**Hand-over after the visit**

The customer builds dispensing, marking and inspection cells. They need a small rotary table with a built-in 5:1 gear reducer and a hole through its middle for wires and air lines. We sell it without a motor; they fit, size and control their own servo, which also holds position. Volume is 1,200 a year in lots of about a hundred. The motor make changes between orders.

**Ratings at the table**
- 20 N m and 200 rpm; 40 N m peak at starts and stops
- 30 kg payload
- Static: 3,800 N along or across the axis, or 369 N m of tilt, each alone
- 15,000 h at rated torque without regreasing
- Lost motion up to 3 arc minutes; run-out up to 0.03 mm

**What it must fit**
- Machine: 85 mm square frame, four M6 screws on a 70 mm square, two 4 mm pins at (-39, 28.5) and (39, -28.5) from the table axis
- Tooling: 70 h7 outside, 44 mm above the mounting face; six M4 and two 5 H7 holes on a 63 mm circle
- First motor: 60 mm square flange, 50 mm pilot, four M4 on a 70 mm circle, shaft 14 h6 x 30
- The machine plate may be cut out for the drive, which may hang 55 mm below the mounting face. Overall length up to 130 mm, mass up to 1.7 kg without motor.
- A straight 30 mm passage, also clear past the motor

**Use**
- Indoors, dusty, IP50. The table's edge is wiped with hydrocarbon solvent.
- Their fitters change motors on site with the tooling left in place. They will not open the reducer; a worn unit is swapped whole, under their warranty.
- Some cells will add a home sensor later.

**Cost and shop**
- Factory cost up to 280 euros.
- We are a precision machining shop. We cannot grind gear teeth, and lots of a hundred do not carry expensive tooling.

# The design

## What the ratings ask inside

At 5:1 the input turns at 1,000 rpm and needs 20 / 5 = 4 N m, or 8 N m at peak, plus losses: about 4.2 and 8.4 N m. The 30 kg payload weighs 294 N, so the static ratings size the main bearing. The 369 N m of tilt is the hardest case.

## A passage beside a motor

The motor must stand beside the passage. Half of a 60 mm flange plus half of a 30 mm passage is 45 mm, so I set the axes 45.5 mm apart. The motor hangs below, and the table stays free above.

| Choice | Taken | Rejected, and why |
|---|---|---|
| Reduction | one helical pair | Toothed belt: on the same 76 mm wheel, 40 N m pulls 1,055 N. On a 9 mm belt that is 117 N/mm; small belts carry a few tens. |
| Main bearing | crossed rollers on races ground into our parts | Bought 40 x 65 x 10 bearing: leaves 2.5 mm of wall inside the 70 mm table, too little for M3 screws, and adds two bought rings to the cost. |
| Backlash | sliding pinion carrier | Split, sprung gear: half the face carries the load, so flank pressure at peak rises by √2, from 1,270 to about 1,800 MPa, and the flanks bear 1,500. |
| Pinion support | own bearings, clamped motor shaft | Pinion on the motor shaft: each motor change would open the gears. |

## Teeth that bear the peak

The frame leaves room for a 79 mm gear pocket with 3 mm walls at the flat sides. Normal module 0.8 with 18 and 90 teeth gives 43.2 mm between axes as spur gears; a helix of 18.3° brings it to 45.5. The gear measures 77.4 mm over its tips. In mesh are 8.2 mm of face, and 8.2 × sin 18.3° / (π × 0.8) = 1.02, so the next tooth takes over before the last one leaves.

Rated tooth force is 20 / 0.0379 = 527 N. I estimate 900 MPa on the flanks, and 900 × √2 = 1,270 at the 40 N m peak. A gear hobbed from pre-hardened steel and then nitrided would save bought-in tooth grinding. But nitrided steel bears 1,250, of which I allow 970 for hobbed teeth: enough at rated torque, and 300 short at peak. Gear and pinion are therefore both case-hardened, with 0.2 mm of case left after grinding; such flanks bear about 1,500. The quench warps the thin gear, and we cannot grind teeth, so an outside shop grinds those of both.

Each wheel's teeth are ground 0.02 mm thin. The pinion's bearing plate has a tongue that slides in the housing. An M3 set screw pushes it toward the gear until 0.005 mm of play remains at the tightest place of a whole turn; four M4 screws then lock it. At 3 N m each clamps 3,000 / (0.2 × 4) = 3,750 N. Friction at 0.15 holds 2,250 N, against 1,130 N at peak (1,055 N tangential and 404 N separating).

## One row of rollers for every load

A fixed sleeve lines the passage, so wires do not rub on a turning wall, and it carries the whole inner vee. The outer vee is split between the output ring and a race ring under it, so that the rollers can go in.

There are 28 rollers, 5.5 x 5.3 mm, on a 49.6 mm circle, with alternate axes crossed. Static capacity is 44 × 0.92 × 28 × 4.6 × 5.5 × cos 45° = 20.3 kN, or 20.3 × 0.0496 / 2 = 503 N m. Full tilt leaves a safety of 1.36.

Seventeen M3 screws hold the sleeve. Tilt pulls the worst one with 4 × 369 / (17 × 0.041) = 2,120 N; 1.6 N m of tightening clamps 2,670 N. Twelve screws would see 3,000 N and let the joint open.

## A pinion that does not lean on the motor

Two 7004 B angular contact bearings stand back to back in the plate. Their contact lines meet the axis 38 mm apart, and mid-mesh lies 6 mm beyond the upper point. The upper bearing takes 564 × 44.1 / 38 = 655 N from the radial and tangential forces at rated torque, and up to 670 N with the axial one. A lock nut closes the inner rings; a picked shim lets the motor adapter nip the outer ones.

The hub ends in a slit socket with four jaws, squeezed by a clamp ring with one M4 screw. I estimate that it holds at least 15 N m against the 8.4 needed. A key reaches the screw through a plugged 8 mm hole.

The adapter is a separate piece on the bearing plate, so it stays in line with the hub when backlash is set. An order for another flange changes this piece; another shaft diameter also changes the hub, and one above 14 mm the clamp ring and circlip too.

## Pieces, and what their processes ask

| Piece | Material | Process and its effect on shape |
|---|---|---|
| Housing, bearing plate, motor adapter | aluminium 6061-T6 | Milled from billet in two set-ups, tilted for the side holes of housing and adapter, black anodised with fits masked; upright walls, rounded pockets |
| Output ring, sleeve | 16MnCr5 | Turned, case-hardened at the races, ground; threads stay outside the hard zone |
| Race ring | 100Cr6 | Turned, hardened through, ground; plain holes, no threads |
| Gear | 16MnCr5 | Turned, hobbed, case-hardened at the teeth; bore and seat ground, then the teeth ground true to them outside; dowel holes reamed in the soft web |
| Pinion shaft | 16MnCr5 | Turned, hobbed, case-hardened; shank ground, then the teeth ground true to it outside |
| Input hub | 42CrMo4 | Turned from pre-hardened bar, slit, ground |
| Lock nut | C45 | Turned from hexagon bar |
| Clamp ring | C45 | Turned, drilled, slit, blackened |

The three aluminium bodies weigh about half a kilogram. In steel they would add some 0.9 kg and break the mass limit. Castings would need tooling and still have nearly every working face machined.

Rollers, ball bearings, seals, O-rings, shim, circlip, plug, screws and pins are bought.

## Grease in, solvent out

The outer lip seal is fluoroelastomer, because it meets the solvent. The inner one is nitrile and sits 5 mm below the tool face, under the user's plate. A third seal keeps grease away from the clamp. The unit has no cables of its own; the user's lines pass through the sleeve. Tapped holes in the housing's extension and one in the table take a sensor bracket and its flag.

## Building and changing

1. With the output ring face down, place the sleeve and slide in the rollers. Close the row with the race ring and its four screws, then fit the gear.
2. Lower this group into the housing from above; the gear passes the 82 mm seal seat. Screw the sleeve down from below.
3. Press the pinion into the hub and the bearings onto it, tighten the nut, and press this unit into the plate, which already holds its small seal.
4. Raise the plate about 2 mm out of mesh, slide it in, set the backlash and lock it.
5. Grease, fit the table's two seals, the clamp ring and circlip, then the shim and adapter.

To change a motor, the fitter pulls the plug, turns the table until the clamp screw faces the hole (a fifth of a turn at most), slackens the screw and removes four flange screws. The tooling stays on.

## Against the brief

| Target | Verdict |
|---|---|
| 5:1; 200 rpm | Ratio met: 90/18. Speed to be tested, with the input at 1,000 rpm, for the heat of the preloaded rollers and the seals |
| 20 N m for 15,000 h | To be tested; flanks see about 900 MPa of the 1,500 they bear. Input bearings are estimated at 37,000 h, with their ratings still to be confirmed by the supplier. That the grease lasts as long without regreasing isn't shown; its life in the gear pocket and the input bearings has to be worked out |
| 40 N m peak | To be tested; flanks reach about 1,270 MPa and bear about 1,500, a safety of 1,500 / 1,270 = 1.18. Bending at the tooth roots, reversed at starts and stops, must still be calculated before release |
| 30 kg; 3,800 N; 369 N m | Rollers meet each. The housing floor, at an estimated 170 MPa under full tilt, is to be tested. Full tilt also pulls the worst of the customer's six M4 tooling screws with 4 × 369 / (6 × 0.063) = 3,900 N, so these need class 12.9 and about 5 N m |
| Lost motion, run-out | To be tested |
| Machine, tooling and motor faces | Met: 85 mm frame, M6 holes on a 70 mm square, 4 mm pins at (-39, 28.5) and (39, -28.5); 70 mm table at 44 mm, six M4 and two 5 H7 on 63 mm; 50 mm pilot, four M4 on 70 mm, socket for 14 x 30 |
| 30 mm passage | Met: 33 mm through the unit, 31 mm past the motor flange |
| 130 mm long; 55 mm below | Met: 117 and 47 mm |
| 1.7 kg | Estimated 1.4 to 1.5 kg; to be weighed |
| IP50, solvent | To be tested |
| Motor change | Met if the machine leaves the plug's side open, 33.5 mm below the mounting face, which the customer has yet to confirm |
| Home sensor | Met: threads for bracket and flag; the tooling must leave the flag's M3 hole free |
| 280 euros | Not costed; served by integral races and no casting tools, but the outside grinding adds to it; a costing with that shop's price is due before release |

Trade-offs I accept:
- The gears can be driven backward, so the table is free when the motor is off; where that is a hazard, the customer's motor needs a brake.
- Backlash is set once; resetting it means removing the adapter.
- The housing wall is only 1.5 mm beside the outer seal.

Still open, and not accepted: a 400 W, 3,000 rpm motor gives 1.27 N m, or about 6 N m at the table. The full 20 N m needs a motor of 4.2 N m, but those are usually wider than the 2 × (45.5 - 15) = 61 mm that leaves the passage clear. Before release the customer must name one that fits, and the steady and peak torque it gives at the table; if there is none, the customer must allow a larger unit or less torque. An 80 mm motor needs axes 40 + 15 = 55 mm apart, and at 5:1 that takes a gear of 2 × 55 × 5 / 6 = 92 mm, wider than the 85 mm frame.

design.py (build123d, millimetres) builds the pieces and their assembly, and ends with product, the parts list, where each made piece names the folder of its shop programs.

FILE: design.py
"""Hollow rotary platform, 85 mm frame, 5:1: a crossed roller table that one helical stage turns. Sold without its motor."""
from math import acos, atan, cos, degrees, hypot, pi, radians, sin, sqrt, tan

from build123d import *


# ---- Ratings at the table: 20 N m and 200 rpm; the peak torque, and the static limits of the main bearing, each alone.
# At 20 N m the upper input bearing takes 670 N, the pair lasts 37,000 h, and the pinion tilts 0.3 mrad; static safety at peak is 4.
# The crossed rollers bear 20 kN or 500 N m at rest.
PEAK_TORQUE, TILT_MOMENT, BEARING_LOAD, PAYLOAD = 40, 369, 3800, 30  # N m, N m, N, kg

# ---- General
EDGE = 0.4  # chamfer on outside edges
LEAD = 0.5  # lead-in of bores, spigots and seats
SLIP = 0.02  # play of a pilot, taken off the shaft
SNUG = 0.01  # interference of a pilot that sets the gear's run-out
SINK = 0.3  # chamfer at the mouth of a tapped or reamed hole
ROOT_R = 0.5  # inside corners of hardened pieces
POINT = 118  # drill point
PITCH = {3: 0.5, 4: 0.7}
TAP_DRILL = {3: 2.5, 4: 3.3}
TAP_ROOM = 2  # drilled beyond a blind thread
CLEAR = {3: 3.4, 4: 4.5}  # ISO 273
HEAD_BORE = {3: 6, 4: 7.5}
HEAD_DEPTH = 3.3  # counterbore of an M3 cap screw
DOWEL, DOWEL_L, DOWEL_DEPTH = 3, 8, 5  # ISO 2338
GEAR_PIN, GEAR_PIN_L = 3, 16  # ISO 2338
TIGHT = 0.02  # a dowel is pressed into one of its holes
DOWEL_TIGHT, DOWEL_FREE = DOWEL - TIGHT, DOWEL + 0.2  # these only clock what a pilot centres
GEAR_PIN_TIGHT, GEAR_PIN_FREE = GEAR_PIN - TIGHT, GEAR_PIN + TIGHT  # reamed in the gear, ground in the ring
CORD, GROOVE_W, GROOVE_DEEP = 1.5, 2, 1.15  # O-rings and their grooves
OFFSET = 45.5  # output axis to input axis

# ---- Gear stage
MODULE, PRESSURE = 0.8, 20
PINION_TEETH, GEAR_TEETH = 18, 90
RATIO = GEAR_TEETH / PINION_TEETH
HELIX = degrees(acos(MODULE * (PINION_TEETH + GEAR_TEETH) / 2 / OFFSET))  # pinion right-handed, gear left-handed
BACKLASH = 0.02  # off the teeth of each wheel; sliding the plate 0.05 toward the gear takes it all up
PINION_PITCH_D = 2 * OFFSET / (1 + RATIO)
GEAR_PITCH_D = RATIO * PINION_PITCH_D
PINION_TIP_D, GEAR_TIP_D = PINION_PITCH_D + 2 * MODULE, GEAR_PITCH_D + 2 * MODULE
# Both wheels are hobbed and case-hardened. Shank, bore and seat are then ground, and an outside shop grinds the teeth true to them.
PINION_W, GEAR_W = 9, 8.5  # the flanks see 900 MPa at 20 N m and 1,270 at 40, and bear 1,500
TOOTH_CASE = 0.2  # left after grinding; the gear's web is kept free of it, so that its dowel holes can be reamed after the quench

# ---- Housing: heights from the mounting face
FRAME, FRAME_R, LAND_H = 85, 4, 16
BOSS_D, BOSS_H, BOSS_FILLET = 92.5, 30, 1
STACK_W, STACK_R = 58, 3  # extension, bearing plate and adapter
PLATE_L = 54
TAIL_END = OFFSET + PLATE_L / 2
TAIL_FILLET = 4.5
MOUNT_PITCH, MOUNT_D, SCALLOP_D = 70, 6.6, 11  # ISO 273 holes for M6
FRAME_PIN_D, FRAME_PINS = 4, [(-39, 28.5), (39, -28.5)]  # H7 for ISO 8734 pins
SENSOR_HOLES = [(side * x, y) for side in (-1, 1) for x, y in ((22, 57.5), (11, 59.5))]  # M4
SENSOR_TAP = 6
THROUGH_D = 33
POCKET_D, FLOOR_H, FLOOR_FILLET = 79, 5.5, 1
STEP_D, STEP_H = 64, 7.5  # the floor is thicker round the hub, where the table's tilt bends it most
HUB_D, HUB_H, SLEEVE_Z = 53, 12, 7.5
PINION_POCKET_D, PINION_POCKET_H = 18.5, 15
SLIDE = 2.2  # the plate comes in this far out of mesh
SLIDE_PAST = 0.3  # room for setting the backlash
TONGUE_POCKET_H = 6
SET_SCREW_Z, SET_SCREW_L = 3, 10
PLATE_TAP = 9.5
REAR_SCREWS = [(side * 23, 21) for side in (-1, 1)]  # from the input axis
STACK_PCD, FRONT_SCREW_ANGLES = 53, (203, 337)  # round the input axis; the adapter's screws and dowel share this circle
OUTER_SEAL_D = 82
SEAL_H = 7
SEAL_SQUEEZE = 0.1  # of a seal's lip and cover
SEAL_POCKETS, SEAL_RIB_ANGLE, SEAL_RIB_W = 12, 12, 1.6

# ---- Crossed roller bearing
ROW_Z = 20.5  # the rollers' plane, over the mounting face
ROW_D, ROLLERS = 49.6, 28
ROLLER_D, ROLLER_L, ROLLER_EDGE = 5.5, 5.3, 0.35
VEE = ROLLER_D / sqrt(2)  # from the rollers' circle to the point of each vee
ORBIT = (1 + VEE / ROW_D) / 2  # turns of the row of rollers for one of the table
RACE_GAP = 0.6  # with the relief, it leaves each flank longer than a roller's straight part
RACE_OUT_D, RACE_IN_D = ROW_D + RACE_GAP, ROW_D - RACE_GAP
RELIEF_W, RELIEF_DEEP = 0.6, 0.2
RACE_CASE = 1.2  # before grinding; under it the full tilting moment leaves 470 MPa in a core of 38 HRC, which bears 800

# ---- Output ring
RING_D, TABLE_Z, RING_EDGE = 70, 44, 0.8
RING_H = TABLE_Z - ROW_Z
RECESS_D = 56
RECESS_DEPTH = 12
TABLE_PCD, TABLE_ANGLE = 63, 46
TABLE_HOLES = 6  # M4
TABLE_PIN_D, TABLE_PIN_ANGLES, TABLE_PIN_EDGE = 5, (30, 210), 0.2  # H7 for ISO 8734 pins
FLAG_ANGLE = 150  # M3 for a home flag
TABLE_TAP, TABLE_PIN_DEPTH, FLAG_TAP = 8, 6, 6
BOLT_ANGLES = range(10, 360, 20)  # the places for screws and dowels under the ring and under the sleeve
BOLT_PCD, BOLT_CLEAR = 63.5, 3.2  # ISO 273 fine
RACE_SCREW_ANGLES = (50, 110, 230, 290)
GEAR_PIN_ANGLES = (170, 350)
GEAR_SCREW_ANGLES = [a for a in BOLT_ANGLES if a not in RACE_SCREW_ANGLES + GEAR_PIN_ANGLES]
HARD_DEPTH = 5.5  # race and seal track are hard up to here, and the threads begin beyond
RING_TAP, RING_PIN_DEPTH = 10.5, 5

# ---- Race ring and gear
RACE_RING_D, RACE_RING_H, RACE_LIP_H = 73, 6, 2
GEAR_BORE, GEAR_PILOT_H = 55, 1.5
GEAR_RECESS_D, GEAR_RECESS_H = 69.5, 2  # clears the step in the housing's floor
GEAR_HEAD_BORE, GEAR_HEAD_DEPTH = 5.8, 3.8
GEAR_Z = ROW_Z - RACE_RING_H - GEAR_W

# ---- Sleeve
SLEEVE_D, SLEEVE_TOP, MOUTH_D = 45, 40, 40
SLEEVE_H = SLEEVE_TOP - SLEEVE_Z
MOUTH_DEPTH = 12
SLEEVE_SHOULDER = 18
SLEEVE_GROOVE_Z = 1.3
SLEEVE_PCD, SLEEVE_TAP = 41, 5
SLEEVE_PIN_ANGLE = 90
SLEEVE_SCREW_ANGLES = [a for a in BOLT_ANGLES if a != SLEEVE_PIN_ANGLE]

# ---- Motor adapter: heights from the motor face
ADAPTER_H, EAR_H = 28, 6
EAR_FILLET, EAR_EDGE, EAR_EDGE_FROM = 1, 0.6, 2  # blend at the foot of each relief; the ears' chamfer, and how far from the wall it begins
RELIEF_AT, RELIEF_R, RELIEF_EDGE_R = 17.5, 4.5, 0.5
ADAPTER_BORE = 38
MOTOR_PILOT_D, MOTOR_PILOT_H, MOTOR_PCD = 50, 3.5, 70  # flange of a 60 mm servo motor, M4
MOTOR_ANGLES = (45, 135, 225, 315)  # tapped right through, 1.5 d, as a tap leaves only four full turns in a closed ear
ADAPTER_SCREW_ANGLES, ADAPTER_SEAT_Z, ADAPTER_PIN_ANGLE = (62, 118, 242, 298), 16, 20
CLAMP_Z, CLAMP_OFFSET = 13.5, 11.5
PLUG_D, PLUG_H = 9.6, 1.6
ACCESS_D = 8
PLUG_BARBS, PLUG_BARB_D, PLUG_BARB_PITCH, PLUG_CORE_D = 3, 8.6, 2, 7.4

# ---- Bearing plate: heights from its underside
PLATE_H = 19
SPIGOT_D, SPIGOT_H = 45, 7  # the narrowest pair of bearings still stands proud of it
TONGUE, TONGUE_R, TONGUE_H, TONGUE_PLAY = 30, 11, 5.5, 0.05
LIP_H, LIP_RELIEF_D, LIP_RELIEF_H = 3, 37, 0.5
NUT_ROOM_D, NUT_ROOM_H, NECK_BORE = 27, 4.5, 21
INPUT_SEAL_D, INPUT_SEAL_H = 24, 3
PLATE_RING_D = 40  # O-ring
PLATE_CLEAR, PLATE_HEAD_DEPTH = 4.8, 7
BALL_BORE, BALL_D, BALL_W, BALL_INNER_D, BALL_SEAL_D = 20, 42, 12, 26.5, 36.5  # 7004 B, sealed
BALL_SEAT_D = BALL_D - 0.01  # M6
SHIM_BORE, SHIM_H = 36, 0.5  # DIN 988, 36 x 45

# ---- Heights over the motor face
MOUNT_Z = ADAPTER_H + PLATE_H
NUT_Z = MOUNT_Z - LIP_H
UPPER_BALL_Z = NUT_Z - BALL_W
LOWER_BALL_Z = UPPER_BALL_Z - BALL_W
SHIM_Z = LOWER_BALL_Z - SHIM_H
INPUT_SEAL_Z = NUT_Z + NUT_ROOM_H
PINION_DROP = 0.3  # under the gear's top face: a matched pair may be 0.5 narrower than drawn (ISO 492)
PINION_Z = MOUNT_Z + GEAR_Z + GEAR_W - PINION_DROP - PINION_W

# ---- Input hub, lock nut, pinion shaft and clamp ring
SOCKET_D, SOCKET_END, SOCKET_FLOOR = 14.02, 6, 31  # F7 for a servo shaft 14 h6 x 30; the lower bearing's fit closes it by 0.008 at most
SOCKET_OUT_D, COLLAR_D, NOSE_D = 17, 25, 18
SEAT_D = BALL_BORE + 0.005  # k5
THREAD_D, THREAD_PITCH, THREAD_RELIEF_D, THREAD_RELIEF_W = 20, 1, 18.4, 2
THREAD_Z, THREAD_END = NUT_Z - 0.2, INPUT_SEAL_Z - (THREAD_D - NOSE_D) / 2
SEAT_END = THREAD_Z - THREAD_RELIEF_W
NUT_AF, NUT_D, NUT_H = 24, 26, 4
SHANK_BORE, SHANK_L = 12, 12
SHANK_D = SHANK_BORE + 0.025  # H6/s5; it holds 22 N m at the least, and the peak is 8
MESH_ANGLE = -degrees(2 * (PINION_DROP + PINION_W - GEAR_W) * tan(radians(HELIX)) / PINION_PITCH_D)  # brings a gap to the gear's tooth
SOCKET_SLIT_W, SLIT_DEPTH, SLIT_ANGLES = 2.2, 12, (0, 90)  # four jaws
JAW_NECK_D, JAW_NECK_L, JAW_RAMP = 16.2, 4, 1  # the jaws bend in this neck, and the clamp ring presses only on their free ends
UNDERCUT_R = 1
CLAMP_D, CLAMP_W, CLAMP_SEAT, SLIT_W = 33, 10, 5, 1.5
COLLAR_Z = CLAMP_Z + CLAMP_W / 2
JAW_NECK_Z = COLLAR_Z - JAW_NECK_L
KEY_PIN, KEY_PIN_L, KEY_PIN_IN = 2, 8, 1.2  # ISO 2338; it stands this far into the socket's slit
SHAFT_CLIP_H, SHAFT_GROOVE_D, SHAFT_GROOVE_W = 1, 16.2, 1.1  # DIN 471, 17 x 1
SHAFT_GROOVE_Z = COLLAR_Z - CLAMP_W - SHAFT_GROOVE_W - 0.1

UP = (Align.CENTER, Align.CENTER, Align.MIN)


def circle_points(d, angles):
    return [(d / 2 * cos(radians(a)), d / 2 * sin(radians(a))) for a in angles]


def about_input(points):
    return [(x, OFFSET + y) for x, y in points]


MOUNT_HOLES = [(i * MOUNT_PITCH / 2, j * MOUNT_PITCH / 2) for i, j in ((1, 1), (-1, 1), (-1, -1), (1, -1))]
TABLE_SCREWS = circle_points(TABLE_PCD, [360 / TABLE_HOLES * k for k in range(TABLE_HOLES)])
TABLE_PINS = circle_points(TABLE_PCD, TABLE_PIN_ANGLES)
FLAG_HOLE = circle_points(TABLE_PCD, [FLAG_ANGLE])
GEAR_SCREWS = circle_points(BOLT_PCD, GEAR_SCREW_ANGLES)
RACE_SCREWS = circle_points(BOLT_PCD, RACE_SCREW_ANGLES)
GEAR_PINS = circle_points(BOLT_PCD, GEAR_PIN_ANGLES)
SLEEVE_SCREWS = circle_points(SLEEVE_PCD, SLEEVE_SCREW_ANGLES)
SLEEVE_PIN = circle_points(SLEEVE_PCD, [SLEEVE_PIN_ANGLE])
FRONT_SCREWS = circle_points(STACK_PCD, FRONT_SCREW_ANGLES)
ADAPTER_SCREWS = circle_points(STACK_PCD, ADAPTER_SCREW_ANGLES)
ADAPTER_PIN = circle_points(STACK_PCD, [ADAPTER_PIN_ANGLE])[0]
MOTOR_HOLES = circle_points(MOTOR_PCD, MOTOR_ANGLES)


def from_above(points, z):
    """Places of holes that go down from height z."""
    return Locations(*[Location((x, y, z)) for x, y in points])


def from_below(points, z):
    """Places of holes that go up from height z."""
    return Locations(*[Location((x, y, z), (180, 0, 0)) for x, y in points])


def round_corners(section, *corners, radius=ROOT_R):
    """Rounds those corners of the section that is being drawn."""
    fillet([v for v in section.vertices() if any(hypot(v.X - r, v.Y - z) < 0.001 for r, z in corners)], radius)


def hole_form(d, depth, mouth=0.0, drill=None, beyond=0.0):
    """What a hole takes away, down from z = 0: chamfered mouth, full size to depth, then the drill's own size and point."""
    outline = [(0, 0), (d / 2 + mouth, 0), *([(d / 2, -mouth)] if mouth else []), (d / 2, -depth)]
    if drill:
        end = depth + beyond
        outline += [*([(drill / 2, -depth), (drill / 2, -end)] if beyond else []), (0, -end - drill / 2 / tan(radians(POINT / 2)))]
    else:
        outline.append((0, -depth))
    with BuildPart(mode=Mode.PRIVATE) as form:
        with BuildSketch(Plane.XZ):
            Polygon(*outline, align=None)
        revolve(axis=Axis.Z)
    return form.part


def tapped(size, depth):
    return hole_form(size, depth, SINK, TAP_DRILL[size], TAP_ROOM)


def drilled(d, depth):
    return hole_form(d, depth, SINK, d)


def reamed(d, depth, mouth=SINK):
    return hole_form(d, depth, mouth, round(d - 0.2, 1), 1)


def helical_teeth(teeth, width, hand):
    """An involute wheel on z = 0, with a tooth on +x at that face."""
    # Each root is one arc, where the hob leaves two fillets
    pitch_r = teeth * MODULE / cos(radians(HELIX)) / 2
    across = atan(tan(radians(PRESSURE)) / cos(radians(HELIX)))
    base_r, root_r, tip_r = pitch_r * cos(across), pitch_r - 1.25 * MODULE, pitch_r + MODULE
    root_fillet = 0.3 * MODULE

    def half_tooth(r):
        roll = acos(min(base_r / r, 1))
        return pi / 2 / teeth - BACKLASH / 2 / pitch_r + tan(across) - across - (tan(roll) - roll)

    def polar(r, a):
        return r * cos(a), r * sin(a)

    foot_r = root_r + root_fillet
    flank = [(r, half_tooth(r)) for r in (foot_r + (tip_r - foot_r) * k / 5 for k in range(6))]
    with BuildSketch(mode=Mode.PRIVATE) as wheel:
        with BuildLine():
            for k in range(teeth):
                mid, step = 2 * pi * k / teeth, 2 * pi / teeth
                Spline(*[polar(r, mid - a) for r, a in flank])
                ThreePointArc(polar(tip_r, mid - flank[-1][1]), polar(tip_r, mid), polar(tip_r, mid + flank[-1][1]))
                Spline(*[polar(r, mid + a) for r, a in reversed(flank)])
                ThreePointArc(polar(foot_r, mid + flank[0][1]), polar(root_r, mid + step / 2), polar(foot_r, mid + step - flank[0][1]))
        make_face()
    twist = hand * degrees(width * tan(radians(HELIX)) / pitch_r)
    return Solid.extrude_linear_with_rotation(wheel.sketch.face(), (0, 0, 0), (0, 0, width), twist)


# ---------------------------------------------------------------- outlines


def housing_plan(tail_fillet=TAIL_FILLET):
    with BuildSketch(mode=Mode.PRIVATE) as plan:
        RectangleRounded(FRAME, FRAME, FRAME_R)
        with Locations((0, OFFSET)):
            RectangleRounded(STACK_W, PLATE_L, STACK_R)
        if tail_fillet:
            fillet([v for v in plan.vertices() if hypot(abs(v.X) - STACK_W / 2, v.Y - FRAME / 2) < 0.01], tail_fillet)
    return plan.sketch


def boss_plan():
    with BuildSketch(mode=Mode.PRIVATE) as plan:
        Circle(BOSS_D / 2)
        Rectangle(FRAME, FRAME, mode=Mode.INTERSECT)
        with Locations(*MOUNT_HOLES):
            Circle(SCALLOP_D / 2, mode=Mode.SUBTRACT)
    return plan.sketch


def tongue_pocket_plan():
    with BuildSketch(mode=Mode.PRIVATE) as plan:
        with Locations((0, OFFSET + (SLIDE - SLIDE_PAST) / 2)):
            RectangleRounded(TONGUE, TONGUE + SLIDE + SLIDE_PAST, TONGUE_R)
    return plan.sketch


def pinion_pocket_plan():
    with BuildSketch(mode=Mode.PRIVATE) as plan:
        with Locations((0, OFFSET + SLIDE / 2)):
            SlotCenterToCenter(SLIDE, PINION_POCKET_D, rotation=90)
    return plan.sketch


def adapter_plan():
    """The adapter above its ears."""
    with BuildSketch(mode=Mode.PRIVATE) as plan:
        Rectangle(STACK_W, STACK_W)
        with GridLocations(2 * RELIEF_AT + STACK_W, 2 * RELIEF_AT + STACK_W, 2, 2):
            RectangleRounded(STACK_W, STACK_W, RELIEF_R, mode=Mode.SUBTRACT)
        fillet([v for v in plan.vertices() if max(abs(v.X), abs(v.Y)) > STACK_W / 2 - 0.01], RELIEF_EDGE_R)
    return plan.sketch


# ---------------------------------------------------------------- made pieces


def make_housing():
    """Origin on the output axis, in the mounting face."""
    with BuildPart() as housing:
        extrude(housing_plan(), amount=LAND_H)
        chamfer(housing.edges().filter_by(Plane.XY), EDGE)

        with BuildPart(mode=Mode.PRIVATE) as boss:
            with BuildSketch(Plane.XZ):
                toe, foot = BOSS_D / 2 + BOSS_FILLET, LAND_H - 2 * EDGE
                with BuildLine():
                    Polyline((BOSS_D / 2, LAND_H + BOSS_FILLET), (BOSS_D / 2, BOSS_H), (0, BOSS_H), (0, foot), (toe, foot), (toe, LAND_H))
                    RadiusArc((toe, LAND_H), (BOSS_D / 2, LAND_H + BOSS_FILLET), BOSS_FILLET)
                make_face()
            revolve(axis=Axis.Z)
            Box(FRAME, FRAME, BOSS_H, align=UP, mode=Mode.INTERSECT)
            with from_above(MOUNT_HOLES, LAND_H):
                Cylinder(SCALLOP_D / 2, BOSS_H, align=UP, mode=Mode.SUBTRACT)
            chamfer(boss.faces().sort_by(Axis.Z)[-1].edges(), EDGE)
        add(boss.part)

        # Seal seat, gear pocket with its stepped floor, the sleeve's hub and the through bore
        with BuildSketch(Plane.XZ) as section:
            Polygon((0, 0), (THROUGH_D / 2 + EDGE, 0), (THROUGH_D / 2, EDGE), (THROUGH_D / 2, SLEEVE_Z), (RACE_IN_D / 2, SLEEVE_Z),
                    (RACE_IN_D / 2, HUB_H - LEAD), (RACE_IN_D / 2 + LEAD, HUB_H), (HUB_D / 2, HUB_H), (HUB_D / 2, STEP_H), (STEP_D / 2, STEP_H),
                    (STEP_D / 2, FLOOR_H), (POCKET_D / 2, FLOOR_H), (POCKET_D / 2, BOSS_H - SEAL_H), (OUTER_SEAL_D / 2, BOSS_H - SEAL_H),
                    (OUTER_SEAL_D / 2, BOSS_H - EDGE), (OUTER_SEAL_D / 2 + EDGE, BOSS_H), (0, BOSS_H), align=None)
            round_corners(section, (STEP_D / 2, FLOOR_H), (POCKET_D / 2, FLOOR_H), radius=FLOOR_FILLET)
        revolve(axis=Axis.Z, mode=Mode.SUBTRACT)

        # Guide for the plate's tongue, and the pinion's pocket
        extrude(tongue_pocket_plan(), amount=TONGUE_POCKET_H, mode=Mode.SUBTRACT)
        chamfer(housing.faces().sort_by(Axis.Z)[0].inner_wires().sort_by(Axis.Y)[-1].edges(), EDGE)
        extrude(pinion_pocket_plan(), amount=PINION_POCKET_H, mode=Mode.SUBTRACT)

        with from_above(MOUNT_HOLES, LAND_H):
            add(hole_form(MOUNT_D, LAND_H, EDGE), mode=Mode.SUBTRACT)
        with from_below(FRAME_PINS, 0):
            add(hole_form(FRAME_PIN_D, LAND_H + 2 * BOSS_FILLET, SINK), mode=Mode.SUBTRACT)
        with from_above(SENSOR_HOLES, LAND_H):
            add(tapped(4, SENSOR_TAP), mode=Mode.SUBTRACT)
        with from_above(about_input(REAR_SCREWS), LAND_H):
            add(hole_form(4, LAND_H / 2, SINK), mode=Mode.SUBTRACT)
        with from_below(about_input(REAR_SCREWS), 0):
            add(hole_form(4, LAND_H, SINK), mode=Mode.SUBTRACT)
        with from_below(about_input(FRONT_SCREWS), 0):
            add(tapped(4, PLATE_TAP), mode=Mode.SUBTRACT)
        with from_below(SLEEVE_SCREWS, 0):
            CounterBoreHole(CLEAR[3] / 2, HEAD_BORE[3] / 2, HEAD_DEPTH, SLEEVE_Z)
        with from_above(SLEEVE_PIN, SLEEVE_Z):
            add(hole_form(DOWEL_TIGHT, SLEEVE_Z, SINK), mode=Mode.SUBTRACT)
        with Locations(Location((0, TAIL_END, SET_SCREW_Z), (-90, 0, 0))):
            add(hole_form(3, TAIL_END - OFFSET - TONGUE / 2, SINK), mode=Mode.SUBTRACT)
    return housing.part


def make_output_ring():
    """The table, with the upper flank of the outer race. Origin in the rollers' plane."""
    r, bore, recess, floor = RING_D / 2, RACE_OUT_D / 2, RECESS_D / 2, RING_H - RECESS_DEPTH
    with BuildPart() as ring:
        with BuildSketch(Plane.XZ) as section:
            Polygon((ROW_D / 2 + VEE, 0), (r - LEAD, 0), (r, LEAD), (r, RING_H - RING_EDGE), (r - RING_EDGE, RING_H),
                    (recess + RING_EDGE, RING_H), (recess, RING_H - RING_EDGE), (recess, floor), (bore, floor),
                    (bore, VEE - RACE_GAP / 2), align=None)
            round_corners(section, (recess, floor))
        revolve(axis=Axis.Z)
        with from_above(TABLE_SCREWS, RING_H):
            add(tapped(4, TABLE_TAP), mode=Mode.SUBTRACT)
        with from_above(TABLE_PINS, RING_H):
            add(reamed(TABLE_PIN_D, TABLE_PIN_DEPTH, TABLE_PIN_EDGE), mode=Mode.SUBTRACT)
        with from_above(FLAG_HOLE, RING_H):
            add(tapped(3, FLAG_TAP), mode=Mode.SUBTRACT)
        with from_below(GEAR_SCREWS + RACE_SCREWS, 0):
            add(tapped(3, RING_TAP), mode=Mode.SUBTRACT)
            Hole(BOLT_CLEAR / 2, HARD_DEPTH)
        with from_below(GEAR_PINS, 0):
            add(reamed(GEAR_PIN_FREE, RING_PIN_DEPTH), mode=Mode.SUBTRACT)
    return ring.part


def make_race_ring():
    """The lower flank of the outer race. Origin in the rollers' plane."""
    r, lip, bore, pilot = RACE_RING_D / 2, (RING_D - SNUG) / 2, RACE_OUT_D / 2, (GEAR_BORE + SNUG) / 2
    under, end = -RACE_RING_H, -RACE_RING_H - GEAR_PILOT_H
    with BuildPart() as ring:
        with BuildSketch(Plane.XZ) as section:
            Polygon((ROW_D / 2 + VEE, 0), (lip, 0), (lip, RACE_LIP_H - SINK), (lip + SINK, RACE_LIP_H), (r - SINK, RACE_LIP_H),
                    (r, RACE_LIP_H - SINK), (r, under + 2 * LEAD), (r - 2 * LEAD, under), (pilot, under), (pilot, end + SINK),
                    (pilot - SINK, end), (bore + SINK, end), (bore, end + SINK), (bore, RACE_GAP / 2 - VEE), align=None)
            round_corners(section, (lip, 0), (pilot, under))
        revolve(axis=Axis.Z)
        with from_below(RACE_SCREWS, under):
            CounterBoreHole(BOLT_CLEAR / 2, HEAD_BORE[3] / 2, HEAD_DEPTH, RACE_RING_H)
        with from_below(GEAR_SCREWS + GEAR_PINS, under):
            Hole(BOLT_CLEAR / 2, RACE_RING_H)
    return ring.part


def make_sleeve():
    """The standing inner race and the lining of the bore. Origin in its foot."""
    r, top, bore, mouth = (RACE_IN_D - SLIP) / 2, SLEEVE_D / 2, THROUGH_D / 2, MOUTH_D / 2
    row, point = ROW_Z - SLEEVE_Z, ROW_D / 2 - VEE
    with BuildPart() as sleeve:
        with BuildSketch(Plane.XZ) as section:
            Polygon((bore + EDGE, 0), (r - LEAD, 0), (r, LEAD), (r, SLEEVE_SHOULDER - LEAD), (r - LEAD, SLEEVE_SHOULDER),
                    (top, SLEEVE_SHOULDER), (top, SLEEVE_H - LEAD), (top - LEAD, SLEEVE_H), (mouth + LEAD, SLEEVE_H),
                    (mouth, SLEEVE_H - LEAD), (mouth, SLEEVE_H - MOUTH_DEPTH), (bore, SLEEVE_H - MOUTH_DEPTH - (mouth - bore)),
                    (bore, EDGE), align=None)
            round_corners(section, (top, SLEEVE_SHOULDER))
            Polygon((point, row), (point + VEE, row - VEE), (point + VEE, row + VEE), align=None, mode=Mode.SUBTRACT)
            with Locations((point - RELIEF_DEEP, row)):
                Rectangle(VEE, RELIEF_W, align=(Align.MIN, Align.CENTER), mode=Mode.SUBTRACT)
            with Locations((r - GROOVE_DEEP, SLEEVE_GROOVE_Z)):
                Rectangle(2 * GROOVE_DEEP, GROOVE_W, align=Align.MIN, mode=Mode.SUBTRACT)
        revolve(axis=Axis.Z)
        with from_below(SLEEVE_SCREWS, 0):
            add(tapped(3, SLEEVE_TAP), mode=Mode.SUBTRACT)
        with from_below(SLEEVE_PIN, 0):
            add(drilled(DOWEL_FREE, DOWEL_DEPTH), mode=Mode.SUBTRACT)
    return sleeve.part


def make_gear():
    """Helical ring gear. Origin in its underside."""
    bore, recess, web = GEAR_BORE / 2, GEAR_RECESS_D / 2, GEAR_RECESS_H
    with BuildPart() as gear:
        add(helical_teeth(GEAR_TEETH, GEAR_W, -1))
        with BuildSketch(Plane.XZ) as section:
            Polygon((0, 0), (recess + SINK, 0), (recess, SINK), (recess, web), (bore + SINK, web), (bore, web + SINK), (bore, GEAR_W - LEAD),
                    (bore + LEAD, GEAR_W), (0, GEAR_W), align=None)
            round_corners(section, (recess, web))
        revolve(axis=Axis.Z, mode=Mode.SUBTRACT)
        with from_below(GEAR_SCREWS, 0):
            CounterBoreHole(CLEAR[3] / 2, GEAR_HEAD_BORE / 2, web + GEAR_HEAD_DEPTH, GEAR_W)
        with from_below(GEAR_PINS, web):
            add(hole_form(GEAR_PIN_TIGHT, GEAR_W - web, SINK), mode=Mode.SUBTRACT)
    return gear.part


def make_pinion_shaft():
    """Pinion with a shank that is pressed into the hub. Origin where the motor's face lies."""
    shank, end = SHANK_D / 2, PINION_Z - SHANK_L
    with BuildPart() as shaft:
        with BuildSketch(Plane.XZ):
            Polygon((0, end), (shank - SINK, end), (shank, end + 2 * LEAD), (shank, PINION_Z), (0, PINION_Z), align=None)
            with Locations((shank - RELIEF_DEEP + UNDERCUT_R, PINION_Z - UNDERCUT_R)):
                Circle(UNDERCUT_R, mode=Mode.SUBTRACT)
        revolve(axis=Axis.Z)
        with Locations((0, 0, PINION_Z)):
            add(helical_teeth(PINION_TEETH, PINION_W, 1))
    return shaft.part


def make_input_hub():
    """Socket with four necked jaws, collar, bearing seat, the lock nut's thread and the seal's track. Origin where the motor's face lies."""
    socket, out, seat, nose, bore = SOCKET_D / 2, (SOCKET_OUT_D - SLIP) / 2, SEAT_D / 2, NOSE_D / 2, SHANK_BORE / 2
    relief, thread, neck = THREAD_RELIEF_D / 2, THREAD_D / 2, JAW_NECK_D / 2
    with BuildPart() as hub:
        with BuildSketch(Plane.XZ) as section:
            Polygon((socket + LEAD, SOCKET_END), (out - SINK, SOCKET_END), (out, SOCKET_END + SINK), (out, JAW_NECK_Z),
                    (neck, JAW_NECK_Z + JAW_RAMP), (neck, COLLAR_Z), (COLLAR_D / 2, COLLAR_Z),
                    (COLLAR_D / 2, LOWER_BALL_Z), (seat, LOWER_BALL_Z), (seat, SEAT_END - SINK), (seat - SINK, SEAT_END), (relief, SEAT_END),
                    (relief, THREAD_Z), (thread, THREAD_Z), (thread, THREAD_END), (nose, INPUT_SEAL_Z), (nose, PINION_Z - LEAD), (nose - LEAD, PINION_Z),
                    (bore + SINK, PINION_Z), (bore, PINION_Z - SINK), (bore, SOCKET_FLOOR), (socket, SOCKET_FLOOR), (socket, SOCKET_END + LEAD), align=None)
            round_corners(section, (socket, SOCKET_FLOOR), (neck, COLLAR_Z))
            with Locations((SHAFT_GROOVE_D / 2, SHAFT_GROOVE_Z)):
                Rectangle(1, SHAFT_GROOVE_W, align=Align.MIN, mode=Mode.SUBTRACT)
            with Locations((seat - RELIEF_DEEP + UNDERCUT_R, LOWER_BALL_Z + UNDERCUT_R)):
                Circle(UNDERCUT_R, mode=Mode.SUBTRACT)
        revolve(axis=Axis.Z)
        with Locations(*[Location((0, 0, SOCKET_END), (0, 0, a)) for a in SLIT_ANGLES]):
            Box(SOCKET_SLIT_W, COLLAR_D, SLIT_DEPTH, align=UP, mode=Mode.SUBTRACT)
    return hub.part


def make_lock_nut():
    """Clamps both inner rings against the hub's collar, and so closes the pair's preload. Origin in its bearing face."""
    with BuildPart() as nut:
        Cylinder(NUT_D / 2, NUT_H, align=UP)
        chamfer(nut.edges().filter_by(GeomType.CIRCLE), SINK)
        with BuildSketch():
            RegularPolygon(NUT_AF / 2, 6, major_radius=False)
        extrude(amount=NUT_H, mode=Mode.INTERSECT)
        Hole(THREAD_D / 2)
    return nut.part


def make_clamp_ring():
    """Squeezes the socket onto the motor's shaft. Origin in its middle; the slit faces -y, and the key pin +y."""
    with BuildPart() as ring:
        Cylinder(CLAMP_D / 2, CLAMP_W)
        Hole(SOCKET_OUT_D / 2)
        chamfer(ring.edges().filter_by(GeomType.CIRCLE), EDGE)
        with Locations(Location((-CLAMP_D / 2, -CLAMP_OFFSET, 0), (0, -90, 0))):
            CounterBoreHole(CLEAR[4] / 2, HEAD_BORE[4] / 2, CLAMP_D / 2 - CLAMP_SEAT, CLAMP_D / 2)
            Hole(4 / 2, CLAMP_D)
        with Locations((-CLAMP_SEAT, -CLAMP_OFFSET, 0)):
            Box(CLAMP_D, CLAMP_D, HEAD_BORE[4], align=(Align.MAX, Align.MAX, Align.CENTER), mode=Mode.SUBTRACT)
        Box(SLIT_W, CLAMP_D, CLAMP_W, align=(Align.CENTER, Align.MAX, Align.CENTER), mode=Mode.SUBTRACT)
        with Locations(Location((0, CLAMP_D / 2, 0), (-90, 0, 0))):
            add(hole_form(KEY_PIN - TIGHT, CLAMP_D / 2, SINK), mode=Mode.SUBTRACT)
    return ring.part


def make_bearing_plate():
    """Carries the input hub, and slides on the housing to set the backlash. Origin on the input axis, in its underside."""
    spigot, bore, lip = (SPIGOT_D - SLIP) / 2, BALL_SEAT_D / 2, PLATE_H - LIP_H
    room, seal, top = lip + NUT_ROOM_H, INPUT_SEAL_D / 2, PLATE_H + TONGUE_H
    with BuildPart() as plate:
        with BuildSketch():
            RectangleRounded(STACK_W, PLATE_L, STACK_R)
        extrude(amount=PLATE_H)
        chamfer(plate.edges().filter_by(Plane.XY), EDGE)
        with BuildSketch(Plane.XY.offset(PLATE_H)):
            RectangleRounded(TONGUE - TONGUE_PLAY, TONGUE, TONGUE_R)
        extrude(amount=TONGUE_H)
        chamfer(plate.faces().sort_by(Axis.Z)[-1].edges(), EDGE)
        with BuildSketch():
            Circle(spigot)
        extrude(amount=-SPIGOT_H)
        chamfer(plate.faces().sort_by(Axis.Z)[0].edges(), EDGE)

        # Bearing bore with its lip, room for the lock nut, the seal's seat, and the O-ring's groove
        with BuildSketch(Plane.XZ):
            Polygon((0, -SPIGOT_H), (bore + EDGE, -SPIGOT_H), (bore, EDGE - SPIGOT_H), (bore, lip), (LIP_RELIEF_D / 2, lip),
                    (LIP_RELIEF_D / 2, lip + LIP_RELIEF_H), (NUT_ROOM_D / 2, lip + LIP_RELIEF_H), (NUT_ROOM_D / 2, room), (seal + SINK, room),
                    (seal, room + SINK), (seal, room + INPUT_SEAL_H), (NECK_BORE / 2, room + INPUT_SEAL_H), (NECK_BORE / 2, top), (0, top), align=None)
            with Locations(((PLATE_RING_D + CORD) / 2, PLATE_H)):
                Rectangle(GROOVE_W, GROOVE_DEEP, align=(Align.CENTER, Align.MAX))
        revolve(axis=Axis.Z, mode=Mode.SUBTRACT)

        with from_below(REAR_SCREWS + FRONT_SCREWS, 0):
            add(hole_form(HEAD_BORE[4], PLATE_HEAD_DEPTH), mode=Mode.SUBTRACT)
            add(hole_form(PLATE_CLEAR, PLATE_H), mode=Mode.SUBTRACT)
        with from_below(ADAPTER_SCREWS, 0):
            add(tapped(4, PLATE_TAP), mode=Mode.SUBTRACT)
        with from_below([ADAPTER_PIN], 0):
            add(reamed(DOWEL_TIGHT, DOWEL_DEPTH), mode=Mode.SUBTRACT)
    return plate.part


def make_motor_adapter():
    """Its shoulder clamps the input bearings' outer rings through the shim. Origin on the input axis, in the motor face."""
    half, bore, seat, pilot = STACK_W / 2, ADAPTER_BORE / 2, SPIGOT_D / 2, MOTOR_PILOT_D / 2
    with BuildPart() as adapter:
        with BuildSketch():
            RectangleRounded(STACK_W, STACK_W, STACK_R)
        extrude(amount=EAR_H)
        chamfer(adapter.faces().sort_by(Axis.Z)[0].edges(), EDGE)
        chamfer(adapter.faces().sort_by(Axis.Z)[-1].edges(), EAR_EDGE)

        with BuildPart(mode=Mode.PRIVATE) as body:
            with Locations((0, 0, EAR_H / 2)):
                Box(2 * STACK_W, 2 * STACK_W, EAR_H / 2, align=UP)
            with BuildSketch(Plane.XY.offset(EAR_H)):
                add(adapter_plan())
            extrude(amount=ADAPTER_H - EAR_H)
            fillet(body.faces().filter_by(Plane.XY).sort_by(Axis.Z)[1].inner_wires()[0].edges(), EAR_FILLET)
            with BuildSketch():
                for turn in (0, 90):
                    Rectangle(STACK_W, 2 * (RELIEF_AT + EAR_EDGE_FROM), rotation=turn)
                Rectangle(STACK_W - 2 * STACK_R, STACK_W - 2 * STACK_R)
            extrude(amount=ADAPTER_H, mode=Mode.INTERSECT)
            chamfer(body.faces().sort_by(Axis.Z)[-1].edges(), EDGE)
        add(body.part)

        with BuildSketch(Plane.XZ):
            Polygon((0, 0), (pilot + LEAD, 0), (pilot, LEAD), (pilot, MOTOR_PILOT_H), (bore, MOTOR_PILOT_H), (bore, SHIM_Z), (seat, SHIM_Z),
                    (seat, ADAPTER_H - LEAD), (seat + LEAD, ADAPTER_H), (0, ADAPTER_H), align=None)
        revolve(axis=Axis.Z, mode=Mode.SUBTRACT)

        with from_below(MOTOR_HOLES, 0):
            add(hole_form(4, EAR_H, SINK), mode=Mode.SUBTRACT)
        with from_below(ADAPTER_SCREWS, 0):
            CounterBoreHole(CLEAR[4] / 2, HEAD_BORE[4] / 2, ADAPTER_SEAT_Z, ADAPTER_H)
        with from_above([ADAPTER_PIN], ADAPTER_H):
            add(drilled(DOWEL_FREE, DOWEL_DEPTH), mode=Mode.SUBTRACT)
        with Locations(Location((-half, -CLAMP_OFFSET, CLAMP_Z), (0, -90, 0))):
            add(hole_form(ACCESS_D, half, SINK), mode=Mode.SUBTRACT)
    return adapter.part


# ---------------------------------------------------------------- bought pieces


def make_roller():
    with BuildPart() as roller:
        Cylinder(ROLLER_D / 2, ROLLER_L)
        chamfer(roller.edges().filter_by(GeomType.CIRCLE), ROLLER_EDGE)
    return roller.part


def make_lip_seal(shaft_d, bore_d):
    """Rubber-covered case, dust lip, sealing lip and garter spring; the open side stands on z = 0."""
    r, out, h = shaft_d / 2, bore_d / 2 + SEAL_SQUEEZE, SEAL_H
    with BuildPart() as seal:
        with BuildSketch(Plane.XZ):
            Polygon((out - 1.4, 0), (out - 0.4, 0), (out, 0.8), (out, h - 0.4), (out - 0.4, h), (r + 1.5, h), (r + 1.1, h - 0.5),
                    (r + 0.3, h - 0.2), (r, h - 0.5), (r, h - 0.8), (r + 1, h - 1.8), (r + 1, 3.4), (r - SEAL_SQUEEZE, 1.8),
                    (r - SEAL_SQUEEZE, 1.5), (r + 0.8, 0.7), (r + 2, 0.7), (r + 2, h - 2), (out - 1.4, h - 2), align=None)
            with Locations((r + 2.2, 1.9)):
                Circle(0.8)
        revolve(axis=Axis.Z)
        with BuildSketch(Plane.XY.offset(h)):
            Circle(out - 1.2)
            Circle(r + 2.2, mode=Mode.SUBTRACT)
            with PolarLocations((r + out) / 2, SEAL_POCKETS):
                Rectangle(out - r, SEAL_RIB_W, mode=Mode.SUBTRACT)
        extrude(amount=-0.6, mode=Mode.SUBTRACT)
    return seal.part


def make_outer_seal():
    return make_lip_seal(RING_D, OUTER_SEAL_D)


def make_inner_seal():
    return make_lip_seal(SLEEVE_D, RECESS_D)


def make_input_seal():
    """Rubber-covered case with one lip and no spring; its back stands on z = 0, and the lip points to the grease."""
    r, out, h = NOSE_D / 2 - SEAL_SQUEEZE, INPUT_SEAL_D / 2 + SEAL_SQUEEZE, INPUT_SEAL_H
    with BuildPart() as seal:
        with BuildSketch(Plane.XZ):
            Polygon((r + 1, 0), (out, 0), (out, h - 0.5), (out - 0.3, h), (out - 1, h), (out - 1, 1), (r + 1.3, 1), (r + 0.6, h - 0.4),
                    (r, h - 0.7), (r, h - 1), align=None)
        revolve(axis=Axis.Z)
    return seal.part


def make_o_ring(bore):
    with BuildPart() as ring:
        Torus((bore + CORD) / 2, CORD / 2)
    return ring.part


def make_ring(bore, outside, height):
    with BuildPart() as ring:
        Cylinder(outside / 2, height, align=UP)
        Hole(bore / 2)
    return ring.part


def make_bearing_inner():
    with BuildPart() as ring:
        add(make_ring(BALL_BORE, BALL_INNER_D, BALL_W))
        chamfer(ring.edges().filter_by(GeomType.CIRCLE).group_by(SortBy.RADIUS)[0], SINK)
    return ring.part


def make_bearing_outer():
    # The balls, the cage and both seals are drawn as one with the outer ring
    with BuildPart() as ring:
        add(make_ring(BALL_SEAL_D, BALL_D, BALL_W))
        chamfer(ring.edges().filter_by(GeomType.CIRCLE).group_by(SortBy.RADIUS)[-1], SINK)
        with Locations((0, 0, EDGE)):
            add(make_ring(BALL_INNER_D + 0.08, BALL_SEAL_D, BALL_W - 2 * EDGE))
    return ring.part


def make_shaft_circlip():
    """An eccentric ring with two eyes, open toward -y."""
    back, lug, eye_d, gap = 2.3, 3.8, 1.7, 1.5
    r = SHAFT_GROOVE_D / 2
    with BuildPart() as clip:
        with BuildSketch():
            with Locations((0, back / 5)):
                Circle(r + 0.8 * back)
            Circle(r, mode=Mode.SUBTRACT)
            turn = degrees((gap + lug) / 2 / (r + lug / 2))
            with Locations(*circle_points(2 * r + 1.02 * lug, (270 - turn, 270 + turn))):
                Circle(lug / 2)
                Circle(eye_d / 2, mode=Mode.SUBTRACT)
            Rectangle(gap + 0.2, SHAFT_GROOVE_D, align=(Align.CENTER, Align.MAX), mode=Mode.SUBTRACT)
        extrude(amount=SHAFT_CLIP_H)
    return clip.part


def make_shim():
    return make_ring(SHIM_BORE, SPIGOT_D - 0.1, SHIM_H)  # its outside is made to d12


def make_access_plug():
    """Domed push-in plug with a hollow, barbed stem, as moulded; its head stands on z = 0."""
    core, tip, wall = PLUG_CORE_D / 2, PLUG_BARB_D / 2, 0.8
    ends = [-PLUG_BARB_PITCH * k - EDGE for k in range(PLUG_BARBS, 0, -1)]
    barbs = [point for z in ends for point in ((core, z), (tip, z + 1.2), (tip, z + 1.5), (core, z + 1.5))]
    with BuildPart() as plug:
        with BuildSketch(Plane.XZ):
            with BuildLine():
                Polyline((0, PLUG_H), (0, 0), (core - wall, 0), (core - wall, ends[0]), *barbs, (core, 0), (PLUG_D / 2, 0), (PLUG_D / 2, EDGE))
                RadiusArc((PLUG_D / 2, EDGE), (0, PLUG_H), -((PLUG_D / 2) ** 2 + (PLUG_H - EDGE) ** 2) / 2 / (PLUG_H - EDGE))
            make_face()
        revolve(axis=Axis.Z)
    return plug.part


def make_cap_screw(size, length):
    """ISO 4762."""
    head_d, key = {3: (5.5, 2.5), 4: (7, 3)}[size]
    with BuildPart() as screw:
        with BuildSketch(Plane.XZ):
            tip = 0.12 * size
            Polygon((0, -length), (size / 2 - tip, -length), (size / 2, tip - length), (size / 2, 0), (head_d / 2, 0),
                    (head_d / 2, 0.9 * size), (0.45 * head_d, size), (0, size), align=None)
        revolve(axis=Axis.Z)
        with BuildSketch(Plane.XY.offset(size)):
            RegularPolygon(key / 2, 6, major_radius=False)
        extrude(amount=-0.55 * size, mode=Mode.SUBTRACT)
    return screw.part


def make_set_screw():
    """ISO 4026, M3."""
    with BuildPart() as screw:
        Cylinder(3 / 2, SET_SCREW_L, align=(Align.CENTER, Align.CENTER, Align.MAX))
        chamfer(screw.edges().sort_by(Axis.Z)[0], 0.36)
        with BuildSketch():
            RegularPolygon(1.5 / 2, 6, major_radius=False)
        extrude(amount=-2, mode=Mode.SUBTRACT)
    return screw.part


def make_dowel(d, length):
    """ISO 2338."""
    with BuildPart() as pin:
        Cylinder(d / 2, length, align=UP)
        chamfer(pin.edges().filter_by(GeomType.CIRCLE), d / 10)
    return pin.part

if __name__ == "__main__":
    frame = Location((0, 0, MOUNT_Z))
    table = frame * Rot(0, 0, TABLE_ANGLE)
    stack = Location((0, OFFSET, 0))
    head_down = Rot(180, 0, 0)
    roller_angles = [360 / ROLLERS * k for k in range(ROLLERS)]
    roller, short_dowel, long_dowel = make_roller(), make_dowel(DOWEL, DOWEL_L), make_dowel(GEAR_PIN, GEAR_PIN_L)
    m3x8, m3x12, m3x18 = (make_cap_screw(3, length) for length in (8, 12, 18))
    m4x12, m4x20 = (make_cap_screw(4, length) for length in (12, 20))
    inner_ring, outer_ring = make_bearing_inner(), make_bearing_outer()
    sleeve_ring_d = RACE_IN_D - 2 * CORD

    assembly = Compound(children=[
        frame * make_housing(),  # Housing-1
        frame * Pos(0, 0, SLEEVE_Z) * make_sleeve(),  # Sleeve-1
        frame * Pos(0, 0, SLEEVE_Z + SLEEVE_GROOVE_Z + GROOVE_W / 2) * make_o_ring(sleeve_ring_d),  # Sleeve O-ring-1
        *[frame * Pos(x, y, HEAD_DEPTH) * head_down * m3x8 for x, y in SLEEVE_SCREWS],  # Sleeve screw
        frame * Pos(*SLEEVE_PIN[0], SLEEVE_Z - DOWEL_L / 2) * short_dowel,  # Dowel-1
        *[frame * Rot(0, 0, a) * Pos(ROW_D / 2, 0, ROW_Z) * Rot(0, 45 * (-1) ** k, 0) * roller for k, a in enumerate(roller_angles)],  # Roller
        table * Pos(0, 0, ROW_Z) * make_output_ring(),  # Output ring-1
        table * Pos(0, 0, ROW_Z) * make_race_ring(),  # Race ring-1
        *[table * Pos(x, y, ROW_Z - RACE_RING_H + HEAD_DEPTH) * head_down * m3x12 for x, y in RACE_SCREWS],  # Race screw
        table * Pos(0, 0, GEAR_Z) * make_gear(),  # Gear-1
        *[table * Pos(x, y, GEAR_Z + GEAR_RECESS_H + GEAR_HEAD_DEPTH) * head_down * m3x18 for x, y in GEAR_SCREWS],  # Gear screw
        *[table * Pos(x, y, GEAR_Z + GEAR_RECESS_H) * long_dowel for x, y in GEAR_PINS],  # Gear dowel
        table * Pos(0, 0, TABLE_Z - RECESS_DEPTH) * make_inner_seal(),  # Inner seal-1
        frame * Pos(0, 0, BOSS_H - SEAL_H) * Rot(0, 0, SEAL_RIB_ANGLE) * make_outer_seal(),  # Outer seal-1
        stack * Pos(0, 0, ADAPTER_H) * make_bearing_plate(),  # Bearing plate-1
        stack * Pos(0, 0, MOUNT_Z - GROOVE_DEEP / 2) * make_o_ring(PLATE_RING_D),  # Plate O-ring-1
        *[stack * Pos(x, y, ADAPTER_H + PLATE_HEAD_DEPTH) * head_down * m4x20 for x, y in REAR_SCREWS + FRONT_SCREWS],  # Plate screw
        frame * Pos(0, OFFSET + TONGUE / 2 + SET_SCREW_L, SET_SCREW_Z) * Rot(-90, 0, 0) * make_set_screw(),  # Backlash screw-1
        stack * Rot(0, 0, MESH_ANGLE) * make_pinion_shaft(),  # Pinion shaft-1
        stack * make_input_hub(),  # Input hub-1
        *[stack * Pos(0, 0, z) * inner_ring for z in (LOWER_BALL_Z, UPPER_BALL_Z)],  # Bearing inner ring
        *[stack * Pos(0, 0, z) * outer_ring for z in (LOWER_BALL_Z, UPPER_BALL_Z)],  # Bearing outer ring
        stack * Pos(0, 0, NUT_Z) * make_lock_nut(),  # Lock nut-1
        stack * Pos(0, 0, INPUT_SEAL_Z) * make_input_seal(),  # Input seal-1
        stack * Pos(0, 0, SHIM_Z) * make_shim(),  # Shim-1
        stack * Pos(0, 0, SHAFT_GROOVE_Z) * make_shaft_circlip(),  # Shaft circlip-1
        stack * Pos(0, 0, CLAMP_Z) * make_clamp_ring(),  # Clamp ring-1
        stack * Pos(0, SOCKET_OUT_D / 2 - KEY_PIN_IN, CLAMP_Z) * Rot(-90, 0, 0) * make_dowel(KEY_PIN, KEY_PIN_L),  # Key pin-1
        stack * Pos(-CLAMP_SEAT, -CLAMP_OFFSET, CLAMP_Z) * Rot(0, -90, 0) * m4x12,  # Clamp screw-1
        stack * make_motor_adapter(),  # Motor adapter-1
        stack * Pos(*ADAPTER_PIN, ADAPTER_H + DOWEL_DEPTH - DOWEL_L) * short_dowel,  # Dowel-2
        *[stack * Pos(x, y, ADAPTER_SEAT_Z) * head_down * m4x20 for x, y in ADAPTER_SCREWS],  # Adapter screw
        stack * Pos(-STACK_W / 2, -CLAMP_OFFSET, CLAMP_Z) * Rot(0, -90, 0) * make_access_plug(),  # Access plug-1
    ])

    def copies(name, count):
        return [f"{name}-{k + 1}" for k in range(count)]

    def put(names, way, travel):
        return {"put": [names] if isinstance(names, str) else names, "from": way, "travel": travel}

    ABOVE, BELOW, LEFT = [0, 0, 1], [0, 0, -1], [-1, 0, 0]
    BLACK = "#26282c anodised aluminium"
    BALL_BEARING = "angular contact ball bearing 7004 B-2RS, 20 x 42 x 12, 40 degrees, sealed, of a matched pair DB"
    product = {
        "name": "Hollow rotary platform, 85 mm frame, 5:1",
        "yearly": 1200,
        "pieces": {
            "Housing": {"folder": "housing", "material": "aluminium 6061-T6", "finish": BLACK},
            "Bearing plate": {"folder": "bearing_plate", "material": "aluminium 6061-T6", "finish": BLACK},
            "Motor adapter": {"folder": "motor_adapter", "material": "aluminium 6061-T6", "finish": BLACK},
            "Output ring": {"folder": "output_ring", "material": "case-hardening steel 16MnCr5", "finish": "steel"},
            "Race ring": {"folder": "race_ring", "material": "bearing steel 100Cr6", "finish": "steel"},
            "Sleeve": {"folder": "sleeve", "material": "case-hardening steel 16MnCr5", "finish": "steel"},
            "Gear": {"folder": "gear", "material": "case-hardening steel 16MnCr5", "finish": "steel"},
            "Pinion shaft": {"folder": "pinion_shaft", "material": "case-hardening steel 16MnCr5", "finish": "steel"},
            "Input hub": {"folder": "input_hub", "material": "alloy steel 42CrMo4", "finish": "steel",
                          "threads": [{"male": True, "d": THREAD_D, "pitch": THREAD_PITCH, "from": [0, 0, THREAD_END], "to": [0, 0, THREAD_Z]}]},
            "Lock nut": {"folder": "lock_nut", "material": "steel C45", "finish": "steel",
                         "threads": [{"male": False, "d": THREAD_D, "pitch": THREAD_PITCH, "from": [0, 0, 0], "to": [0, 0, NUT_H]}]},
            "Clamp ring": {"folder": "clamp_ring", "material": "steel C45", "finish": "blackened steel"},
            # The rollers are picked, to the gauged races, from size groups of 2 microns, so that the closed race is lightly preloaded; drawn just touching
            "Roller": {"bought": "cylindrical bearing roller 5.5 x 5.3, hardened and ground, grade G2", "material": "bearing steel 100Cr6", "finish": "steel", "grams": 0.97},
            # A matched pair, back to back, preloaded to 500 N once fitted; its lines of contact meet the axis 38 apart. C is 10 kN and C0 5.8 kN each.
            "Bearing inner ring": {"bought": BALL_BEARING, "material": "bearing steel 100Cr6", "finish": "steel", "grams": 22},
            "Bearing outer ring": {"bought": BALL_BEARING, "material": "bearing steel 100Cr6", "finish": "steel", "grams": 46},
            # It goes in last, picked to the measured stack so that the adapter nips the outer rings by 0.02; drawn just touching
            "Shim": {"bought": "shim ring DIN 988 36 x 45 x 0.5", "material": "spring steel", "finish": "steel", "grams": 2.2},
            "Shaft circlip": {"bought": "circlip DIN 471 17 x 1", "material": "spring steel", "finish": "blackened steel", "flexible": True, "grams": 0.8},
            "Outer seal": {"bought": "radial shaft seal TC 70 x 82 x 7, FKM", "material": "rubber FKM", "finish": "#6e5450 rubber", "grams": 18},
            "Inner seal": {"bought": "radial shaft seal TC 45 x 56 x 7, NBR", "material": "rubber NBR", "finish": "black rubber", "grams": 9},
            "Input seal": {"bought": "radial shaft seal G 18 x 24 x 3, NBR", "material": "rubber NBR", "finish": "black rubber", "grams": 1.8},
            "Sleeve O-ring": {"bought": "ORING 46x1.5", "material": "rubber NBR"},
            "Plate O-ring": {"bought": "ORING 40x1.5", "material": "rubber NBR"},
            "Access plug": {"bought": "domed push-in hole plug with a barbed stem, for 8 mm", "material": "TPE", "finish": "#2c2e31 plastic", "grams": 0.3},
            # All cap screws are class 12.9 and set with medium threadlocker: M3 at 1.6 N m, M4 at 3, the clamp screw at 5
            "Sleeve screw": {"bought": "ISO4762 M3x8"},
            "Race screw": {"bought": "ISO4762 M3x12"},
            "Gear screw": {"bought": "ISO4762 M3x18"},
            "Clamp screw": {"bought": "ISO4762 M4x12"},
            "Adapter screw": {"bought": "ISO4762 M4x20"},
            "Plate screw": {"bought": "ISO4762 M4x20"},
            "Backlash screw": {"bought": "ISO4026 M3x10"},
            "Dowel": {"bought": "ISO2338 3x8"},
            "Gear dowel": {"bought": "ISO2338 3x16"},
            "Key pin": {"bought": "ISO2338 2x8"},
        },
        "bodies": {
            "frame": ["Housing-1"],
            "table": ["Output ring-1", "Race ring-1", "Gear-1", "Inner seal-1", *copies("Race screw", len(RACE_SCREWS)),
                      *copies("Gear screw", len(GEAR_SCREWS)), *copies("Gear dowel", len(GEAR_PINS))],
            "rollers": copies("Roller", ROLLERS),
            "input": ["Input hub-1", "Pinion shaft-1", *copies("Bearing inner ring", 2), "Lock nut-1", "Shaft circlip-1", "Clamp ring-1", "Clamp screw-1", "Key pin-1"],
        },
        "joins": [
            ["Outer seal-1", "Housing-1", "press"],
            ["Inner seal-1", "Output ring-1", "press"],
            ["Dowel-1", "Housing-1", "press"],
            ["Dowel-2", "Bearing plate-1", "press"],
            *[[pin, "Gear-1", "press"] for pin in copies("Gear dowel", len(GEAR_PINS))],
            ["Race ring-1", "Output ring-1", "press"],
            ["Gear-1", "Race ring-1", "press"],
            ["Pinion shaft-1", "Input hub-1", "press"],
            *[[ring, "Input hub-1", "press"] for ring in copies("Bearing inner ring", 2)],
            *[[ring, "Bearing plate-1", "press"] for ring in copies("Bearing outer ring", 2)],
            ["Input seal-1", "Bearing plate-1", "press"],
            ["Key pin-1", "Clamp ring-1", "press"],
            ["Clamp ring-1", "Input hub-1", "clamp"],  # and through the slit socket, onto the user's motor shaft; slack, it stays on its pin and circlip
            ["Backlash screw-1", "Housing-1", "glue"],  # thread sealant, which locks it, shuts its hole, and lets a key undo it
            ["Access plug-1", "Motor adapter-1", "press"],
        ],
        "joints": [
            {"name": "table", "type": "hinge", "on": "frame", "moves": "table", "at": [0, 0, MOUNT_Z + ROW_Z], "axis": [0, 0, 1]},
            {"name": "rollers", "type": "hinge", "on": "frame", "moves": "rollers", "at": [0, 0, MOUNT_Z + ROW_Z], "axis": [0, 0, 1]},
            {"name": "input", "type": "hinge", "on": "frame", "moves": "input", "at": [0, OFFSET, UPPER_BALL_Z], "axis": [0, 0, 1]},
        ],
        "couples": [{"follows": "table", "drive": "input", "ratio": -1 / RATIO, "between": ["Gear-1", "Pinion shaft-1"]}],
        "tools": [{"on": "Output ring-1", "at": [0, 0, MOUNT_Z + TABLE_Z], "payload_kg": PAYLOAD}],
        # No motor, brake, sensor or cable is sold with it, so it has no drives; the gear pair turns both ways and holds no position by itself.
        # The gear pocket takes 12 g of lithium grease before the seals go in; the grease is not drawn
        "order": [
            {"group": "gear", "steps": [{"put": ["Gear-1"]}, put(copies("Gear dowel", len(GEAR_PINS)), BELOW, 25)]},
            # The table is built face down on a stepped nest, which centres sleeve and ring. Each roller slides down between
            # their two parallel flanks onto the third, and lies there by its weight, in plain view, until the race ring closes the row.
            {"group": "table", "steps": [
                {"put": ["Output ring-1"]},
                put("Sleeve-1", BELOW, 30),
                *[put(name, [cos(radians(a)), sin(radians(a)), -1], 12) for name, a in zip(copies("Roller", ROLLERS), roller_angles)],
                put("Race ring-1", BELOW, 25),
                put(copies("Race screw", len(RACE_SCREWS)), BELOW, 25),
                put("@gear", BELOW, 25),  # its dowels find their holes before the pilot grips
                put(copies("Gear screw", len(GEAR_SCREWS)), BELOW, 30),
                put("Sleeve O-ring-1", BELOW, 10),
            ]},
            {"group": "shaft", "steps": [
                {"put": ["Input hub-1"]},
                put("Pinion shaft-1", ABOVE, 20),
                put(["Bearing inner ring-1", "Bearing outer ring-1"], ABOVE, 45),
                put(["Bearing inner ring-2", "Bearing outer ring-2"], ABOVE, 35),
                put("Lock nut-1", ABOVE, 25),  # 20 N m, with threadlocker
            ]},
            {"group": "input", "steps": [
                {"put": ["Bearing plate-1"]},
                put("Dowel-2", BELOW, 20),
                put("Input seal-1", BELOW, 35),
                put("@shaft", BELOW, 50),  # pressed by the outer rings
                put("Plate O-ring-1", ABOVE, 20),
            ]},
            {"group": "clamp", "steps": [{"put": ["Clamp ring-1"]}, put("Key pin-1", [0, 1, 0], 15), put("Clamp screw-1", LEFT, 25)]},
            {"group": "adapter", "steps": [{"put": ["Motor adapter-1"]}, put("Shim-1", ABOVE, 15)]},
            {"put": ["Housing-1"]},
            put("Dowel-1", ABOVE, 35),
            put("@table", ABOVE, 35),
            put(copies("Sleeve screw", len(SLEEVE_SCREWS)), BELOW, 20),
            {"put": ["@input"], "path": [[0, SLIDE - 0.1, 0], [0, 0, -25]]},  # up behind the gear, then forward into mesh
            put(copies("Plate screw", len(REAR_SCREWS + FRONT_SCREWS)), BELOW, 45),  # snug, so that the plate is seated and can still slide
            put("Backlash screw-1", [0, 1, 0], 20),  # leaves 0.005 of play at the tightest place of a whole turn; the plate's screws then lock it for life
            put("Inner seal-1", ABOVE, 20),
            put("Outer seal-1", ABOVE, 30),
            put("@clamp", BELOW, 20),  # against the collar, its pin in one of the socket's slits; its screw stays slack until the motor is in
            put("Shaft circlip-1", BELOW, 10),
            put("@adapter", BELOW, 30),
            put(copies("Adapter screw", len(ADAPTER_SCREWS)), BELOW, 40),
            put("Access plug-1", LEFT, 15),
        ],
        "show": [
            *[{"move": {"input": 90 * k * RATIO, "rollers": -90 * k * ORBIT}, "seconds": 1} for k in range(1, 5)],
            {"move": {"input": 0, "rollers": 0}, "seconds": 2},
        ],
        "stands": False,
        "mounted": ["Housing-1"],
        "carries": [{"on": ["Output ring-1"], "newtons": BEARING_LOAD}],
        "spec": {
            "size": [FRAME, FRAME / 2 + OFFSET + STACK_W / 2, MOUNT_Z + TABLE_Z],
            "grams": 1400,
            "mates": [["Motor adapter-1", "PCD 70"], ["Output ring-1", "PCD 63"], ["Housing-1", "holes 70"]],
            "loads": [
                {"joint": "table", "newton_metres": PEAK_TORQUE},
                {"on": "Output ring-1", "newtons": BEARING_LOAD, "way": [1, 0, 0], "at": [0, 0, MOUNT_Z + TABLE_Z]},
                # The tilting moment, as the axial load off centre
                {"on": "Output ring-1", "newtons": BEARING_LOAD, "way": [0, 0, -1], "at": [round(1000 * TILT_MOMENT / BEARING_LOAD), 0, MOUNT_Z + TABLE_Z]},
            ],
        },
    }
